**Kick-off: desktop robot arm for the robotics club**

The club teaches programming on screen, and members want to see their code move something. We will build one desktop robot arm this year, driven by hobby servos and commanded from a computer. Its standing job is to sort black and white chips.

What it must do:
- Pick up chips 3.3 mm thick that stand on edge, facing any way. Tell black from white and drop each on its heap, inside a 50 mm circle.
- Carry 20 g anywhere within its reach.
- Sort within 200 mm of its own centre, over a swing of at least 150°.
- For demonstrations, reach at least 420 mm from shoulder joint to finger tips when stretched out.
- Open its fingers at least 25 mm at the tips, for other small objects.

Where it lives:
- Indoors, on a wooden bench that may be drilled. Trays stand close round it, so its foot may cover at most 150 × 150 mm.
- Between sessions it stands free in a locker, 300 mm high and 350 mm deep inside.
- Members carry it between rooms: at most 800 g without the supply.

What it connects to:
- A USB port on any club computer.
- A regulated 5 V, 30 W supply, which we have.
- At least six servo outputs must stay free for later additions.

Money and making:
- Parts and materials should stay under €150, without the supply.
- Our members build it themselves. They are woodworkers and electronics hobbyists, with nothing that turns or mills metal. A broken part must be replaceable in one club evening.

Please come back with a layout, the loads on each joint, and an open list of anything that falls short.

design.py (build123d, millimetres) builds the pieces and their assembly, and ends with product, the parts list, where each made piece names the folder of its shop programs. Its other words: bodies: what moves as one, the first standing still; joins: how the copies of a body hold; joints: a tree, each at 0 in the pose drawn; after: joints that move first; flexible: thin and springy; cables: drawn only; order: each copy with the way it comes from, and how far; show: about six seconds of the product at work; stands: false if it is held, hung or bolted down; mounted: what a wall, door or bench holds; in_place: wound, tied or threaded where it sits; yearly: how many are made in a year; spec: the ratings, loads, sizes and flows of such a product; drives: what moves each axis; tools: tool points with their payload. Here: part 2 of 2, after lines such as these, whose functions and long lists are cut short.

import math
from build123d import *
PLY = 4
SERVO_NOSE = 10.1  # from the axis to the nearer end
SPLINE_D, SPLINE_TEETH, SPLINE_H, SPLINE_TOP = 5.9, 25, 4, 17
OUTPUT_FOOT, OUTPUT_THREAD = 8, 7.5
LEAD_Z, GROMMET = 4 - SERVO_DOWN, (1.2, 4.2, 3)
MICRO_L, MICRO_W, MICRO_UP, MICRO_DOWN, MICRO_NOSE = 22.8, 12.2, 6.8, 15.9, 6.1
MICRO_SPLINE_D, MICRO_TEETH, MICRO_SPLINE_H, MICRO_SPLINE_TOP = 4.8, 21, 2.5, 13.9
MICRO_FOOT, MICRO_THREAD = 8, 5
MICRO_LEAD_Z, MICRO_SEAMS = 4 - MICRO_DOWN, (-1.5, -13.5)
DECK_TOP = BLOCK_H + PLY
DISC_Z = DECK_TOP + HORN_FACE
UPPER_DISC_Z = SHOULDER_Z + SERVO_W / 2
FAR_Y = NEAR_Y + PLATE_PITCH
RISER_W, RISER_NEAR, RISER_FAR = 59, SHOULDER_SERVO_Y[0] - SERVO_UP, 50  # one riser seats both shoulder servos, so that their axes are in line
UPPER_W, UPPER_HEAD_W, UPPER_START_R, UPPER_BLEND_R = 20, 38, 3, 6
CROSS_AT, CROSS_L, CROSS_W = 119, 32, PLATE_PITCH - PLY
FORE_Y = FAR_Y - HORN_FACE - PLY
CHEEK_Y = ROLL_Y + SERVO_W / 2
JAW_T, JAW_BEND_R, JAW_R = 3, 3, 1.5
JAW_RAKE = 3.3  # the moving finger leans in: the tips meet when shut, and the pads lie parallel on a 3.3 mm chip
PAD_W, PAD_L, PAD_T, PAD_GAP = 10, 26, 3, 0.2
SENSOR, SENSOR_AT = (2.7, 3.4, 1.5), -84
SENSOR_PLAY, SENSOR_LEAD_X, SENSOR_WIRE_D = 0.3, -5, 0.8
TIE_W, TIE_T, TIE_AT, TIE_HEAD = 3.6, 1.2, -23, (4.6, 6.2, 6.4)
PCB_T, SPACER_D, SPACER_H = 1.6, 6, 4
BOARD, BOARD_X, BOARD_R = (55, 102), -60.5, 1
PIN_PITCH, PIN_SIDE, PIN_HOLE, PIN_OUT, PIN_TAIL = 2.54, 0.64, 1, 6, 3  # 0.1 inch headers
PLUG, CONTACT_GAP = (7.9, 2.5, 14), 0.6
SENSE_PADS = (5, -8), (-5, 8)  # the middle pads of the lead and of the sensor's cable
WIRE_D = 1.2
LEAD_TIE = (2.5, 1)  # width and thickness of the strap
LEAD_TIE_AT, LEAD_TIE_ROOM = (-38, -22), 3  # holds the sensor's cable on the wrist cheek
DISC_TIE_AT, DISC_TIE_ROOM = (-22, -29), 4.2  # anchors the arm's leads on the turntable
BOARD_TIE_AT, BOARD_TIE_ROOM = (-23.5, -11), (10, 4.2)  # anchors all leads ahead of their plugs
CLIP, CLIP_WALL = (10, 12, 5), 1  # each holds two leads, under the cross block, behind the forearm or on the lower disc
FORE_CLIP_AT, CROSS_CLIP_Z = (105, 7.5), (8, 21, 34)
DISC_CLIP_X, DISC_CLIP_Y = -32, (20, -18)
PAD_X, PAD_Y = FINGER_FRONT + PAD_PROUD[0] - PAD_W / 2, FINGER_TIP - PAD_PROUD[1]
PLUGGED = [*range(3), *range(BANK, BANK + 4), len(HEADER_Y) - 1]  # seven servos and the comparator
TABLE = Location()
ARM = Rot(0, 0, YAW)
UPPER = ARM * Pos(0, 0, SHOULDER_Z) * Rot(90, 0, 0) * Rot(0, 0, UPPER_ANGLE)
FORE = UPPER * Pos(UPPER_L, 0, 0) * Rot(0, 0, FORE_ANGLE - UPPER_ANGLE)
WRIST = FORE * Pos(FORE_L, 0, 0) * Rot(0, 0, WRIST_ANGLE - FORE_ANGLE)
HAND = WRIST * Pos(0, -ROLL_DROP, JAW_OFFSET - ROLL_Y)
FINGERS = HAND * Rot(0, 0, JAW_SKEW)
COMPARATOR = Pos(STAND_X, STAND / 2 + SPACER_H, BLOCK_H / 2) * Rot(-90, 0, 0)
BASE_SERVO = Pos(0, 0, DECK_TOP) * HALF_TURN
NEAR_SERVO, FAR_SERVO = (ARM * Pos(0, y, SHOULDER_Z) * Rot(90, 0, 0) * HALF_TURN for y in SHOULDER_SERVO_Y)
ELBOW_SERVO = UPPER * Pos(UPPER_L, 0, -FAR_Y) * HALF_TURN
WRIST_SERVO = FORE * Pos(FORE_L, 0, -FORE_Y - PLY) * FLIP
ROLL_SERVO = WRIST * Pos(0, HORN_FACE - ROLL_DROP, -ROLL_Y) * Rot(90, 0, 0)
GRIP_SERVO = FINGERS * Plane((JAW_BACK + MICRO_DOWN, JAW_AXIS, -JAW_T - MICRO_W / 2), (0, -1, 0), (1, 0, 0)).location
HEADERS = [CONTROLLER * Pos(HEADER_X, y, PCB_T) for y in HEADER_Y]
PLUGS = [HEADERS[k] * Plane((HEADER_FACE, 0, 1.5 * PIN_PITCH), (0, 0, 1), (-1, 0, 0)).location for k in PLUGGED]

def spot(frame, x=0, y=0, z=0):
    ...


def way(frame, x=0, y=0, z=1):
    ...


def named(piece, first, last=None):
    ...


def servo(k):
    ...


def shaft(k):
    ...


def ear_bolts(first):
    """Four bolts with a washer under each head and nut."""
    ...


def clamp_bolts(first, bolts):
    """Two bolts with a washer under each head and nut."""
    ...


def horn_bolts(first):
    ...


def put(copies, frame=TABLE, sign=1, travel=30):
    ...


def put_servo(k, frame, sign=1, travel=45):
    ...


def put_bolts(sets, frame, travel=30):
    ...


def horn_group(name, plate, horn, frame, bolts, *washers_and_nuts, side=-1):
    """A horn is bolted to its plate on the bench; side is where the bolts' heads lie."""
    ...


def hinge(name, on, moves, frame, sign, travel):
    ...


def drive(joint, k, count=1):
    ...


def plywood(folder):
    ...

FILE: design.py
NEAR_CLAMP, FAR_CLAMP = (clamp_bolts(k, named("Clamp bolt", k, k + 1)) for k in (1, 3))
WRIST_CLAMP = clamp_bolts(5, named("Wrist bolt", 1, 2))

STALL, WRIST_STALL, MICRO_STALL = 0.8, 0.54, 0.15  # N m at 4.8 V
SERVO = "hobby servo standard 55 g, metal gears and output shaft, ball bearing, potentiometer feedback, 4.8 to 6 V, 0.8 N m, 200 degrees/s, 0.85 A stalled"
ORDINARY_SERVO = "hobby servo standard 40 g, plastic gears, ball bearing, potentiometer feedback, 4.8 to 6 V, 0.54 N m"
SERVO_THREADS = [{"male": False, "d": 3, "pitch": 0.5, "from": [0, 0, SPLINE_TOP], "to": [0, 0, SPLINE_TOP - OUTPUT_THREAD]}]
MICRO = "hobby servo micro 9 g, plastic gears, potentiometer feedback, 4.8 V, 0.15 N m"

FRAMES = {"stand": TABLE, "turntable": ARM, "upper arm": UPPER, "forearm": FORE, "wrist": WRIST, "hand": FINGERS}
ORANGE, RED, BROWN, GREEN, BLACK, WHITE = (f"{colour} plastic" for colour in ("#e0702a", "#b3261e", "#3a2016", "#2f6f62", "black", "#dcd8d0"))
SERVO_CORES = (BROWN, RED, ORANGE)  # ground, supply, signal
LANE, RIBBON = 4, 1.3  # between leads that lie flat side by side, and that stand on edge side by side
DISC_LEAD_Z = DISC_Z + PLY + 2  # low enough for the far plate to pass over
X_WAY, Y_WAY, Z_WAY = (1, 0, 0), (0, 1, 0), (0, 0, 1)


def along(body, *points, across=None):
    """Points of a lead's way. across: how its cores lie there."""
    return [(body, Vector(spot(FRAMES[body], *p)), across and Vector(way(FRAMES[body], *across))) for p in points]


def headings(route):
    return [((b[1] - p[1]).normalized() + (p[1] - a[1]).normalized()).normalized() for a, p, b in zip(route, route[1:], route[2:])]


def lead(start, route, end, colours=SERVO_CORES, d=WIRE_D):
    """Three cores side by side. start, end: body, a frame whose z leaves the terminal and whose x runs along its poles, and their pitch."""
    route = [(start[0], start[1].position, None), *route, (end[0], end[1].position, None)]
    heads = [Vector(way(start[1])), *headings(route), -Vector(way(end[1]))]
    steps = [Vector(way(start[1], *X_WAY)) * start[2]]
    for head, (_, _, across) in zip(heads[1:-1], route[1:]):
        side = steps[-1] if across is None else across * math.copysign(1, across.dot(steps[-1]))
        steps.append((side - head * side.dot(head)).normalized() * d)
    steps.append(Vector(way(end[1], *X_WAY)) * end[2])
    return [{"d": d, "finish": colour, "through": [[body, list(p + step * k), list(head)] for (body, p, _), step, head in zip(route, steps, heads)]}
            for k, colour in zip((-1, 0, 1), colours)]


def grommet(body, frame, x=SERVO_NOSE + GROMMET[0], z=LEAD_Z):
    return body, frame * Plane((x, 0, z), (0, 1, 0), (1, 0, 0)).location, WIRE_D


def plug_top(k):
    return "stand", PLUGS[k] * Pos(0, 0, PLUG[2]), PIN_PITCH


def solder_pads(k):
    return "stand", COMPARATOR * Pos(*SENSE_PADS[k], PCB_T), PIN_PITCH


def under_block(clip, side):
    return along("upper arm", *[(CROSS_AT + i * CLIP[0] / 2, (UPPER_W + CLIP[2]) / 2, CROSS_CLIP_Z[clip] + side * LANE / 2) for i in (1, -1)], across=Z_WAY)


def round_elbow(k):
    """Round the back of the elbow, and through a clip under the cross block."""
    z = 22 + k * LANE
    return [*along("upper arm", (174, 2, z), (163, 17, z), (140, 14, z - 2), across=Z_WAY), *under_block(1 + k // 2, 2 * (k % 2) - 1)]


def behind_forearm(side):
    x, y = FORE_CLIP_AT
    return along("forearm", *[(x + i * CLIP[0] / 2, y + side * LANE / 2, -FORE_Y - PLY - CLIP[2] / 2) for i in (1, -1)], across=Y_WAY)


def on_disc(clip, side):
    return along("turntable", *[(DISC_CLIP_X + side * LANE / 2, DISC_CLIP_Y[clip] + i * CLIP[0] / 2, DISC_LEAD_Z) for i in (1, -1)], across=X_WAY)


# The harness keeps between the upper arm's plates and inside its cross block while it is above the lower disc, and below their sweep from there on.
# The bow ahead of the disc tie is the slack for the shoulder's swing, the coil behind it the slack for the base's turn.
DISC_TIE_Y, DISC_TIE_Z = (DISC_TIE_AT[1] - LEAD_TIE[1] + RISER_NEAR) / 2, UPPER_DISC_Z + PLY + DISC_TIE_ROOM / 2
BOARD_TIE_X, BOARD_TIE_Z = BOARD_X - (BOARD[0] + BOARD_TIE_ROOM[0]) / 2, DECK_TOP + SPACER_H + PCB_T / 2
BOW = [*along("upper arm", (114, 12.5, 21), (97, 10, 24), (78, -6, 27)), *along("turntable", (-26, -30, 124), (-1, -33, 108), (-3, -34, 91))]
TIED = along("turntable", *[(DISC_TIE_AT[0] + x, DISC_TIE_Y, DISC_TIE_Z) for x in (8, 0, -8)])
COIL = [*along("turntable", (-50, -37, 86), (-78, -41, 81), (-94, -34, 76), (-93, -11, 73), (-77, -2, 68), (-64, -9, 61)),
        *along("stand", (-70, -20, 55), (-81, -27, 47), (-92, -25, 39.5), *[(BOARD_TIE_X, BOARD_TIE_AT[1] + y, BOARD_TIE_Z) for y in (-4, 0, 4, 8)])]
HARNESS = [*BOW, *TIED, *COIL]


def harness(k, middle=2):
    """Lead k of the pack; the arm's five are 0 to 4, and the two from the shoulder servos join them in the coil."""
    pack = []
    for (body, p, _), head in zip(HARNESS[1:], headings(HARNESS)):
        middle = min(middle + (len(pack) > len(BOW) + len(TIED)) / 4, 3)
        side = Vector(way(ARM, 0, -1, 0)) if len(pack) < len(BOW) - 1 else Vector(Z_WAY).cross(head).normalized()
        pack.append((body, p + side * (k - middle) * RIBBON, side.cross(head)))
    return pack if k < 5 else pack[len(BOW) + len(TIED):]


def to_plug(plug, k):
    """From the board tie, behind the other plugs, into its own; k counts the leads outward."""
    x, y, z = spot(PLUGS[plug], z=PLUG[2])
    back = x - 5 - k * RIBBON
    return along("stand", (BOARD_TIE_X + 1 - k * RIBBON, 2, BOARD_TIE_Z - 3), (back, y - 9, z - 3), (back + 1.5, y - 2.5, z), across=Z_WAY)


# Supply: 5 V 6 A, regulated, at terminal J2; Q1 blocks reversed wires. All seven servos stalled ask 5.8 A by their specification, to be measured; the work cycle, with ramped speeds, draws under 2 A.
#   Servo rail: behind switch SW1 (6 A), which stops all drives; 1000 uF; then two banks, each behind a resettable fuse that holds 3.3 A and trips from 5.5 A.
#     Bank A, F1, channels 1 to 8 (demultiplexer U3): base, near and far shoulder on 1 to 3; 2.6 A stalled.
#     Bank B, F2, channels 9 to 16 (U4) and the interrupt headers: elbow, wrist pitch, wrist roll and grip on 9 to 12; 3.2 A stalled.
#   Logic rail: 4.7 V, 50 mA, through one diode from USB socket J1 and another from ahead of SW1, so that a sagging supply can't reset the controller.
# Each servo holds its motor, bridge and potentiometer, and takes ground, 5 V and a pulse by one three-core lead (0.85 A stalled, 3 A plug).
# The four leads from the forearm and beyond have extension leads, and are drawn in one length
# The reflective sensor's cable ends on the comparator board, whose lead goes to the header at interrupt input INT1.
CABLES = [
    *lead(grommet("stand", BASE_SERVO), along("stand", (-30, 4, 11), (-62, 24, 18), (-98, 42, 22), (-113, 45, 32), (-110, 43.5, 40.5)), plug_top(0)),
    *lead(grommet("turntable", NEAR_SERVO), [*along("turntable", (-22, -4, 66), (-29, -6, 59)), *on_disc(1, 1), *along("turntable", (-36, -35, 62), (-53, -41, 75)),
                                             *harness(6), *to_plug(1, 6)], plug_top(1)),
    *lead(grommet("turntable", FAR_SERVO), [*along("turntable", (-23, 48, 67), (-33, 36, 59)), *on_disc(0, -1), *along("turntable", (DISC_CLIP_X - LANE / 2, FAR_Y + PLY / 2, DISC_LEAD_Z), across=X_WAY),
                                            *on_disc(1, -1), *along("turntable", (-40, -33, 62), (-55, -39, 75)), *harness(5), *to_plug(2, 5)], plug_top(2), (BLACK, RED, GREEN)),
    *lead(grommet("upper arm", ELBOW_SERVO), [*along("upper arm", (136, 3, -26), (134, 15, -16), (134, 17, -2)), *under_block(0, 0), *harness(0), *to_plug(3, 0)], plug_top(3)),
    *lead(grommet("forearm", WRIST_SERVO), [*along("forearm", (189, 6, 36), (182, 14, 34), (155, 14, 24), (128, 21, 17), (74, 16, 17), (30, 12, 19), (4, 15, 26)),
                                           *round_elbow(2), *harness(3), *to_plug(4, 1)], plug_top(4)),
    *lead(grommet("wrist", ROLL_SERVO), [*along("wrist", (20, -19, -17), (22, -4, -15), (13, 17, -13)),
                                        *along("forearm", (176, 27, -4), (152, 20, 7), (128, 12, 10.5)), *behind_forearm(1), *along("forearm", (60, 12, 11), (28, 14, 13), (4, 16, 19)),
                                        *round_elbow(0), *harness(1), *to_plug(5, 2)], plug_top(5), (WHITE, WHITE, WHITE)),
    *lead(grommet("hand", GRIP_SERVO, MICRO_NOSE, MICRO_LEAD_Z), [*along("hand", (-13, -46.5, -14), (-13, -40, -20), (-14, -22, -20), (-21, -6, -14)),
                                                                 *along("wrist", (-16, -60, -2), (8, -59, -2), (21, -53, -10), (23, -36, -22), (17, -12, -24), (7, 14, -18)),
                                                                 *along("forearm", (166, 23, -3), (146, 16, 3), (128, 7, 10.5)), *behind_forearm(-1),
                                                                 *along("forearm", (60, 7, 10), (30, 16, 9), (4, 20, 19)),
                                                                 *round_elbow(1), *harness(2), *to_plug(6, 3)], plug_top(6)),
    *lead(("hand", FINGERS * Plane((PAD_X, SENSOR_AT + SENSOR[1] / 2, -JAW_T - 1), (1, 0, 0), (0, 1, 0)).location, SENSOR_WIRE_D),
          [*along("hand", (PAD_X, -72, -4), (PAD_X, -66, -4), (PAD_X, -61, -4), across=X_WAY), *along("hand", (11, -56, -5), (7, -54, -12), (1, -46, -17.5)),
           *along("hand", (SENSOR_LEAD_X, -35, -16.2), (SENSOR_LEAD_X, TIE_AT, -15.7), (SENSOR_LEAD_X, -16, -16.5), across=X_WAY), *along("hand", (-14, -9, -24), (-24, -6, -32)),
           *along("wrist", (-18, -52, -38), (-18, -30, -35)), *along("wrist", *[(LEAD_TIE_AT[0] + x, -17.5, -CHEEK_Y - PLY - 1.5) for x in (8, -4)], across=Y_WAY),
           *along("wrist", (-50, -8, -30), (-36, 12, -20)),
           *along("forearm", (150, 25, 4), (130, 24, 17), (112, 11, 20), (50, 3, 20), (20, 2, 24), (2, 10, 31)),
           *round_elbow(3), *harness(4), *along("stand", (-95, 10, 28), (-80, 50, 16), (-55, 69, 7), (-20, 72, 6), (-11, 70, 6))],
          solder_pads(1), (BLACK, GREEN, WHITE), SENSOR_WIRE_D),
    *lead(solder_pads(0), along("stand", (-3, 71, 23), (-20, 73, 24), (-60, 67, 24), (-92, 40, 21), (-112, 8, 24), (-116, -2, 33), (-110, -2.7, 40.5)), plug_top(7), (BLACK, RED, WHITE)),
]

product = {
    "name": "USB DIY servo robot arm",
    "yearly": 1,
    "pieces": {
        "Stand block": {"folder": "stand_block", "material": "pine", "finish": "pine"},
        "Deck": plywood("deck"),
        "Lower disc": plywood("lower_disc"),
        "Riser": plywood("riser"),
        "Upper disc near half": plywood("upper_disc_near"),
        "Upper disc far half": plywood("upper_disc_far"),
        "Upper arm near plate": plywood("upper_arm_near"),
        "Upper arm far plate": plywood("upper_arm_far"),
        "Cross block": {"folder": "cross_block", "material": "pine", "finish": "black paint"},
        "Forearm": plywood("forearm"),
        "Wrist plate": plywood("wrist_plate"),
        "Lug doubler": plywood("lug_doubler"),
        "Wrist cheek": plywood("wrist_cheek"),
        "Fixed jaw": {"folder": "fixed_jaw", "material": "ABS", "finish": "white plastic"},
        "Moving jaw": {"folder": "moving_jaw", "material": "PETG", "finish": "white plastic"},
        "Jaw pad": {"folder": "jaw_pad", "material": "rubber", "finish": "#6fbf94 rubber"},
        "Sensor pad": {"folder": "sensor_pad", "material": "rubber", "finish": "#6fbf94 rubber"},
        "Controller board": {"folder": "controller_board", "material": "FR4", "finish": "green"},
        "Comparator board": {"folder": "comparator_board", "material": "FR4", "finish": "green"},
        "Servo case": {"bought": SERVO, "material": "PA6-GF30", "finish": "black plastic", "grams": 51.5},  # with the metal gears
        "Servo case screws": {"bought": SERVO, "material": "steel", "finish": "zinc steel", "grams": 2},
        "Servo output": {"bought": SERVO, "material": "steel", "finish": "zinc steel", "grams": 1.5, "threads": SERVO_THREADS},
        "Servo horn": {"bought": "round aluminium servo horn 25 mm, 25-tooth spline, black", "material": "aluminium", "finish": "black paint", "grams": 3.5},
        "Wrist servo case": {"bought": ORDINARY_SERVO, "material": "PA6-GF30", "finish": "black plastic", "grams": 36},
        "Wrist servo case screws": {"bought": ORDINARY_SERVO, "material": "steel", "finish": "zinc steel", "grams": 2},
        "Wrist servo output": {"bought": ORDINARY_SERVO, "material": "PA6", "finish": "white plastic", "grams": 1, "threads": SERVO_THREADS},
        "Wrist servo horn": {"bought": "round servo horn 25 mm, 25-tooth spline", "material": "PA6", "finish": "black plastic", "grams": 1.5},
        "Micro servo case": {"bought": MICRO, "material": "PA6-GF30", "finish": "black plastic", "grams": 8.5},
        "Micro servo output": {"bought": MICRO, "material": "PA6", "finish": "white plastic", "grams": 0.5,
                               "threads": [{"male": False, "d": 2, "pitch": 0.4, "from": [0, 0, MICRO_SPLINE_TOP], "to": [0, 0, MICRO_SPLINE_TOP - MICRO_THREAD]}]},
        "Micro servo horn": {"bought": "one-armed servo horn, 21-tooth spline", "material": "PA6", "finish": "white plastic", "grams": 0.4},
        "Reflective sensor": {"bought": "reflective optical sensor KTIR0711S, 20 mA, on a three-core cable", "material": "epoxy", "finish": "black plastic", "grams": 0.1},  # the cable is soldered on
        "Cable tie": {"bought": "cable tie 3.6 x 140, nylon, 180 N", "material": "PA6", "finish": "black plastic", "grams": 0.6, "flexible": True},
        **{name: {"bought": "cable tie 2.5 x 100, nylon, 80 N", "material": "PA6", "finish": "black plastic", "grams": 0.2, "flexible": True}
           for name in ("Lead tie", "Disc tie", "Board tie")},
        "Lead clip": {"bought": "self-adhesive flat cable clip 12 x 10, nylon", "material": "PA6", "finish": "black plastic", "grams": 0.3},
        "Pin header": {"bought": "pin header 3x1, 2.54 mm pitch, angled, 3 A", "material": "brass", "finish": "black plastic", "grams": 0.25},  # one column of a three-row strip of brass pins in plastic
        "Servo plug": {"bought": "servo plug, JR type, 3 poles, 2.54 mm pitch, 3 A", "material": "PA6", "finish": "black plastic", "grams": 0.4},
        "Board spacer": {"bought": "round spacer M3 x 4, bore 3.2, outside 6, nylon", "material": "PA6", "finish": "white plastic", "grams": 0.09},
        "Board screw": {"bought": "TAPPING 2.9x22"},
        "Board bolt": {"bought": "ISO7045 M3x16"},
        "Board nut": {"bought": "ISO10511 M3"},
        "Ear bolt": {"bought": "ISO7045 M3x12"},
        "Ear nut": {"bought": "ISO10511 M3"},
        "Ear screw": {"bought": "ISO10642 M3x12", "finish": "zinc steel"},
        "Ear washer": {"bought": "ISO7089 M3"},
        "Deck screw": {"bought": "WOOD 3x20"},
        "Cross block screw": {"bought": "WOOD 3.5x20", "finish": "blackened steel"},
        "Centre screw": {"bought": "ISO7045 M3x8"},
        "Micro centre screw": {"bought": "ISO7045 M2x5"},
        "Clamp bolt": {"bought": "ISO4762 M3x40", "finish": "zinc steel"},
        "Clamp washer": {"bought": "ISO7089 M3"},
        "Wrist spacer": {"bought": "round spacer M3 x 20, bore 3.2, outside 6, nylon", "material": "PA6", "finish": "white plastic", "grams": 0.45},
        "Wrist bolt": {"bought": "ISO7045 M3x35"},
        "Clamp nut": {"bought": "ISO10511 M3"},
        "Horn bolt": {"bought": "ISO7045 M2x10"},
        "Short horn bolt": {"bought": "ISO7045 M2x8"},
        "Horn washer": {"bought": "ISO7089 M2"},
        "Horn nut": {"bought": "ISO10511 M2"},
    },
    "bodies": {
        "stand": ["Deck-1"],
        "turntable": [*shaft(1), "Lower disc-1", *named("Short horn bolt", 1, 4), *named("Horn nut", 19, 22), "Riser-1", *servo(2), *servo(3),
                      "Upper disc near half-1", "Upper disc far half-1", *sum(NEAR_CLAMP + FAR_CLAMP, []), *named("Lead clip", 5, 6), "Disc tie-1"],
        "upper arm": [*shaft(2), *shaft(3), "Upper arm near plate-1", "Upper arm far plate-1", *sum(horn_bolts(1) + horn_bolts(5), []),
                      "Cross block-1", *named("Lead clip", 1, 3), *named("Cross block screw", 1, 2), *servo(4), *sum(ear_bolts(5), [])],
        "forearm": [*shaft(4), "Forearm-1", *sum(horn_bolts(9), []), *servo(5), *named("Ear screw", 1, 4), *named("Ear washer", 9, 12), *named("Ear nut", 9, 12), "Lead clip-4"],
        "wrist": [*shaft(5), "Wrist plate-1", "Lug doubler-1", *sum(horn_bolts(13), []), *servo(6), "Wrist spacer-1", "Wrist cheek-1", *sum(WRIST_CLAMP, []), "Lead tie-1"],
        "hand": [*shaft(6), "Fixed jaw-1", *named("Short horn bolt", 5, 8), *named("Horn nut", 23, 26), "Micro servo case-1", "Cable tie-1", "Sensor pad-1", "Reflective sensor-1"],
        "jaw": ["Micro servo output-1", "Micro servo horn-1", "Micro centre screw-1", "Moving jaw-1", *named("Horn bolt", 17, 18), *named("Horn nut", 17, 18), "Jaw pad-1"],
    },
    "joins": [
        *[[copy, "Controller board-1", "solder"] for copy in named("Pin header", 1, len(HEADERS))],
        *[[f"Servo plug-{n}", f"Pin header-{k + 1}", "press"] for n, k in enumerate(PLUGGED, 1)],  # held by spring contacts, pulled off by hand
        ["Cable tie-1", "Fixed jaw-1", "tie"], ["Cable tie-1", "Micro servo case-1", "tie"],
        ["Lead tie-1", "Wrist cheek-1", "tie"], ["Disc tie-1", "Upper disc near half-1", "tie"], ["Board tie-1", "Controller board-1", "tie"],
        ["Micro servo case-1", "Fixed jaw-1", "glue"],  # double-sided tape, which keeps the case from creeping under the tie
        ["Lug doubler-1", "Wrist plate-1", "glue"],
        *[[copy, "Cross block-1", "glue"] for copy in named("Lead clip", 1, 3)], ["Lead clip-4", "Forearm-1", "glue"],
        *[[copy, "Lower disc-1", "glue"] for copy in named("Lead clip", 5, 6)],
        ["Sensor pad-1", "Fixed jaw-1", "glue"], ["Reflective sensor-1", "Fixed jaw-1", "glue"], ["Jaw pad-1", "Moving jaw-1", "glue"],
    ],
    "joints": [  # the ranges are the controller's limits, within each servo's 180 degrees
        hinge("base", "stand", "turntable", BASE_SERVO, 1, [-90, 90]),
        hinge("shoulder", "turntable", "upper arm", FAR_SERVO, -1, [-35, 145]),
        hinge("elbow", "upper arm", "forearm", ELBOW_SERVO, -1, [-137, 13]),
        hinge("wrist pitch", "forearm", "wrist", WRIST_SERVO, 1, [-165, 15]),
        {**hinge("wrist roll", "wrist", "hand", ROLL_SERVO, 1, [-90, 90]), "after": {"elbow": -20}},  # parked, the fingers lie too near the turntable to roll
        hinge("grip", "hand", "jaw", GRIP_SERVO, 1, [0, 35]),
    ],
    "drives": [  # the work cycle, and the arm stretched level with 20 g, stay within the steady ratings
        drive("base", 1),
        drive("shoulder", 3, count=2),  # servos 2 and 3 work in tandem on one axis: one is named, the rating is that of both
        drive("elbow", 4),
        drive("wrist pitch", 5),
        drive("wrist roll", 6),
        {"joint": "grip", "by": ["Micro servo case-1", "Micro servo output-1"], "rated": MICRO_STALL / 2, "peak": MICRO_STALL, "speed": 500},
    ],
    "tools": [{"on": "Sensor pad-1", "at": spot(FINGERS, PAD_X, PAD_Y + 8, -JAW_T - PAD_T), "payload_kg": 0.02}],
    "stands": False,  # parked, and at short reach, it stands free; stretched out it needs its four bench screws
    "mounted": named("Stand block", 1, 2),
    "cables": CABLES,
    "order": [
        {"put": named("Stand block", 1, 2)},
        put("Deck-1"),
        put(named("Deck screw", 1, 2)),
        put_servo(1, BASE_SERVO),
        *put_bolts(ear_bolts(1), BASE_SERVO),
        put(named("Board spacer", 1, 4)),
        {"group": "controller", "steps": [{"put": ["Controller board-1"]}, *(put(named("Pin header", 1, len(HEADERS))[k::2]) for k in (0, 1))]},
        put("@controller"),
        put([*named("Board screw", 1, 2), *named("Board bolt", 1, 2)]),
        put(named("Board nut", 1, 2), sign=-1, travel=10),
        put(named("Board spacer", 5, 6), COMPARATOR),
        put("Comparator board-1", COMPARATOR),
        put(named("Board screw", 3, 4), COMPARATOR),
        horn_group("lower disc", "Lower disc-1", "Servo horn-1", BASE_SERVO, named("Short horn bolt", 1, 4), named("Horn nut", 19, 22), side=1),
        put("@lower disc"),
        put("Centre screw-1"),
        put(["Riser-1", *named("Lead clip", 5, 6)]),
        put_servo(3, TABLE),
        put("Upper disc far half-1", travel=15),
        *put_bolts(FAR_CLAMP, TABLE, travel=45),
        {"group": "far plate", "steps": [
            *horn_group("far plate", "Upper arm far plate-1", "Servo horn-3", FAR_SERVO, *horn_bolts(5))["steps"],
            put_servo(4, ELBOW_SERVO),
            *put_bolts(ear_bolts(5), ELBOW_SERVO)]},
        {"put": ["@far plate"], "path": [way(FAR_SERVO, z=SPLINE_H + 0.5), [0, 0, 40]]},
        put("Centre screw-3", FAR_SERVO),
        put_servo(2, TABLE),
        put("Upper disc near half-1", travel=15),
        *put_bolts(NEAR_CLAMP, TABLE, travel=45),
        {"group": "forearm", "steps": [
            *horn_group("forearm", "Forearm-1", "Servo horn-4", ELBOW_SERVO, *horn_bolts(9))["steps"],
            put("Lead clip-4", WRIST_SERVO),
            put_servo(5, WRIST_SERVO),
            put(named("Ear screw", 1, 4), WRIST_SERVO, -1),
            put(named("Ear washer", 9, 12), WRIST_SERVO),
            put(named("Ear nut", 9, 12), WRIST_SERVO)]},
        put("@forearm", ELBOW_SERVO),
        put("Centre screw-4", ELBOW_SERVO),
        put("Cross block-1", UPPER),
        put(named("Lead clip", 1, 3), UPPER * Rot(-90, 0, 0)),
        put("Cross block screw-2", UPPER, -1),
        horn_group("near plate", "Upper arm near plate-1", "Servo horn-2", NEAR_SERVO, *horn_bolts(1)),
        put("@near plate", NEAR_SERVO),
        put(["Centre screw-2", "Cross block screw-1"], NEAR_SERVO),
        {"group": "wrist plate", "steps": [
            *horn_group("wrist plate", "Wrist plate-1", "Wrist servo horn-1", WRIST_SERVO, *horn_bolts(13))["steps"],
            put("Lug doubler-1", WRIST_SERVO)]},
        put("@wrist plate", WRIST_SERVO),
        put("Centre screw-5", WRIST_SERVO),
        put_servo(6, WRIST_SERVO),
        put("Wrist spacer-1", WRIST_SERVO),
        put("Wrist cheek-1", WRIST_SERVO),
        *put_bolts(WRIST_CLAMP, WRIST_SERVO, travel=40),
        horn_group("fixed jaw", "Fixed jaw-1", "Wrist servo horn-2", ROLL_SERVO, named("Short horn bolt", 5, 8), named("Horn nut", 23, 26)),
        put("@fixed jaw", ROLL_SERVO, travel=15),
        put("Centre screw-6", ROLL_SERVO),
        put("Sensor pad-1", HAND, -1),
        put("Reflective sensor-1", HAND, -1),
        put(["Micro servo case-1", "Micro servo output-1"], HAND, -1),
        {"put": ["Cable tie-1"], "in_place": "tied"},
        {"group": "moving jaw", "steps": [
            *horn_group("moving jaw", "Moving jaw-1", "Micro servo horn-1", GRIP_SERVO, named("Horn bolt", 17, 18), named("Horn nut", 17, 18))["steps"],
            put("Jaw pad-1", HAND)]},
        put("@moving jaw", GRIP_SERVO),
        put("Micro centre screw-1", GRIP_SERVO),
        *(put(named("Servo plug", 1, len(PLUGS))[k::2], PLUGS[0], travel=10) for k in (0, 1)),
        {"put": ["Lead tie-1", "Disc tie-1", "Board tie-1"], "in_place": "tied"},
    ],
    "show": [  # grips a 3.3 mm chip that stands on its edge, reads its colour, carries it with the fingers plumb, and drops it on its heap
        {"move": {"shoulder": 50, "elbow": -30, "wrist pitch": -4, "base": -45, "grip": 30}, "seconds": 1.1},
        {"move": {"shoulder": 54, "elbow": -10, "wrist pitch": -28}, "seconds": 0.7},
        {"move": {"grip": JAW_RAKE}, "seconds": 0.4},
        {"move": {"shoulder": 42, "elbow": -24, "wrist pitch": -2}, "seconds": 0.8},
        {"move": {"base": 50, "wrist roll": 80}, "seconds": 1},
        {"move": {"shoulder": 54, "elbow": -12, "wrist pitch": -26}, "seconds": 0.7},
        {"move": {"grip": 30}, "seconds": 0.3},
        {"move": {"shoulder": 39, "elbow": -31, "wrist pitch": -5, "wrist roll": 0}, "seconds": 0.5},
        {"move": {"shoulder": 0, "elbow": 0, "wrist pitch": 0, "base": 0, "grip": 0}, "seconds": 0.9},
    ],
    "spec": {"grams": 720, "volts": 5, "watts": 30},
}
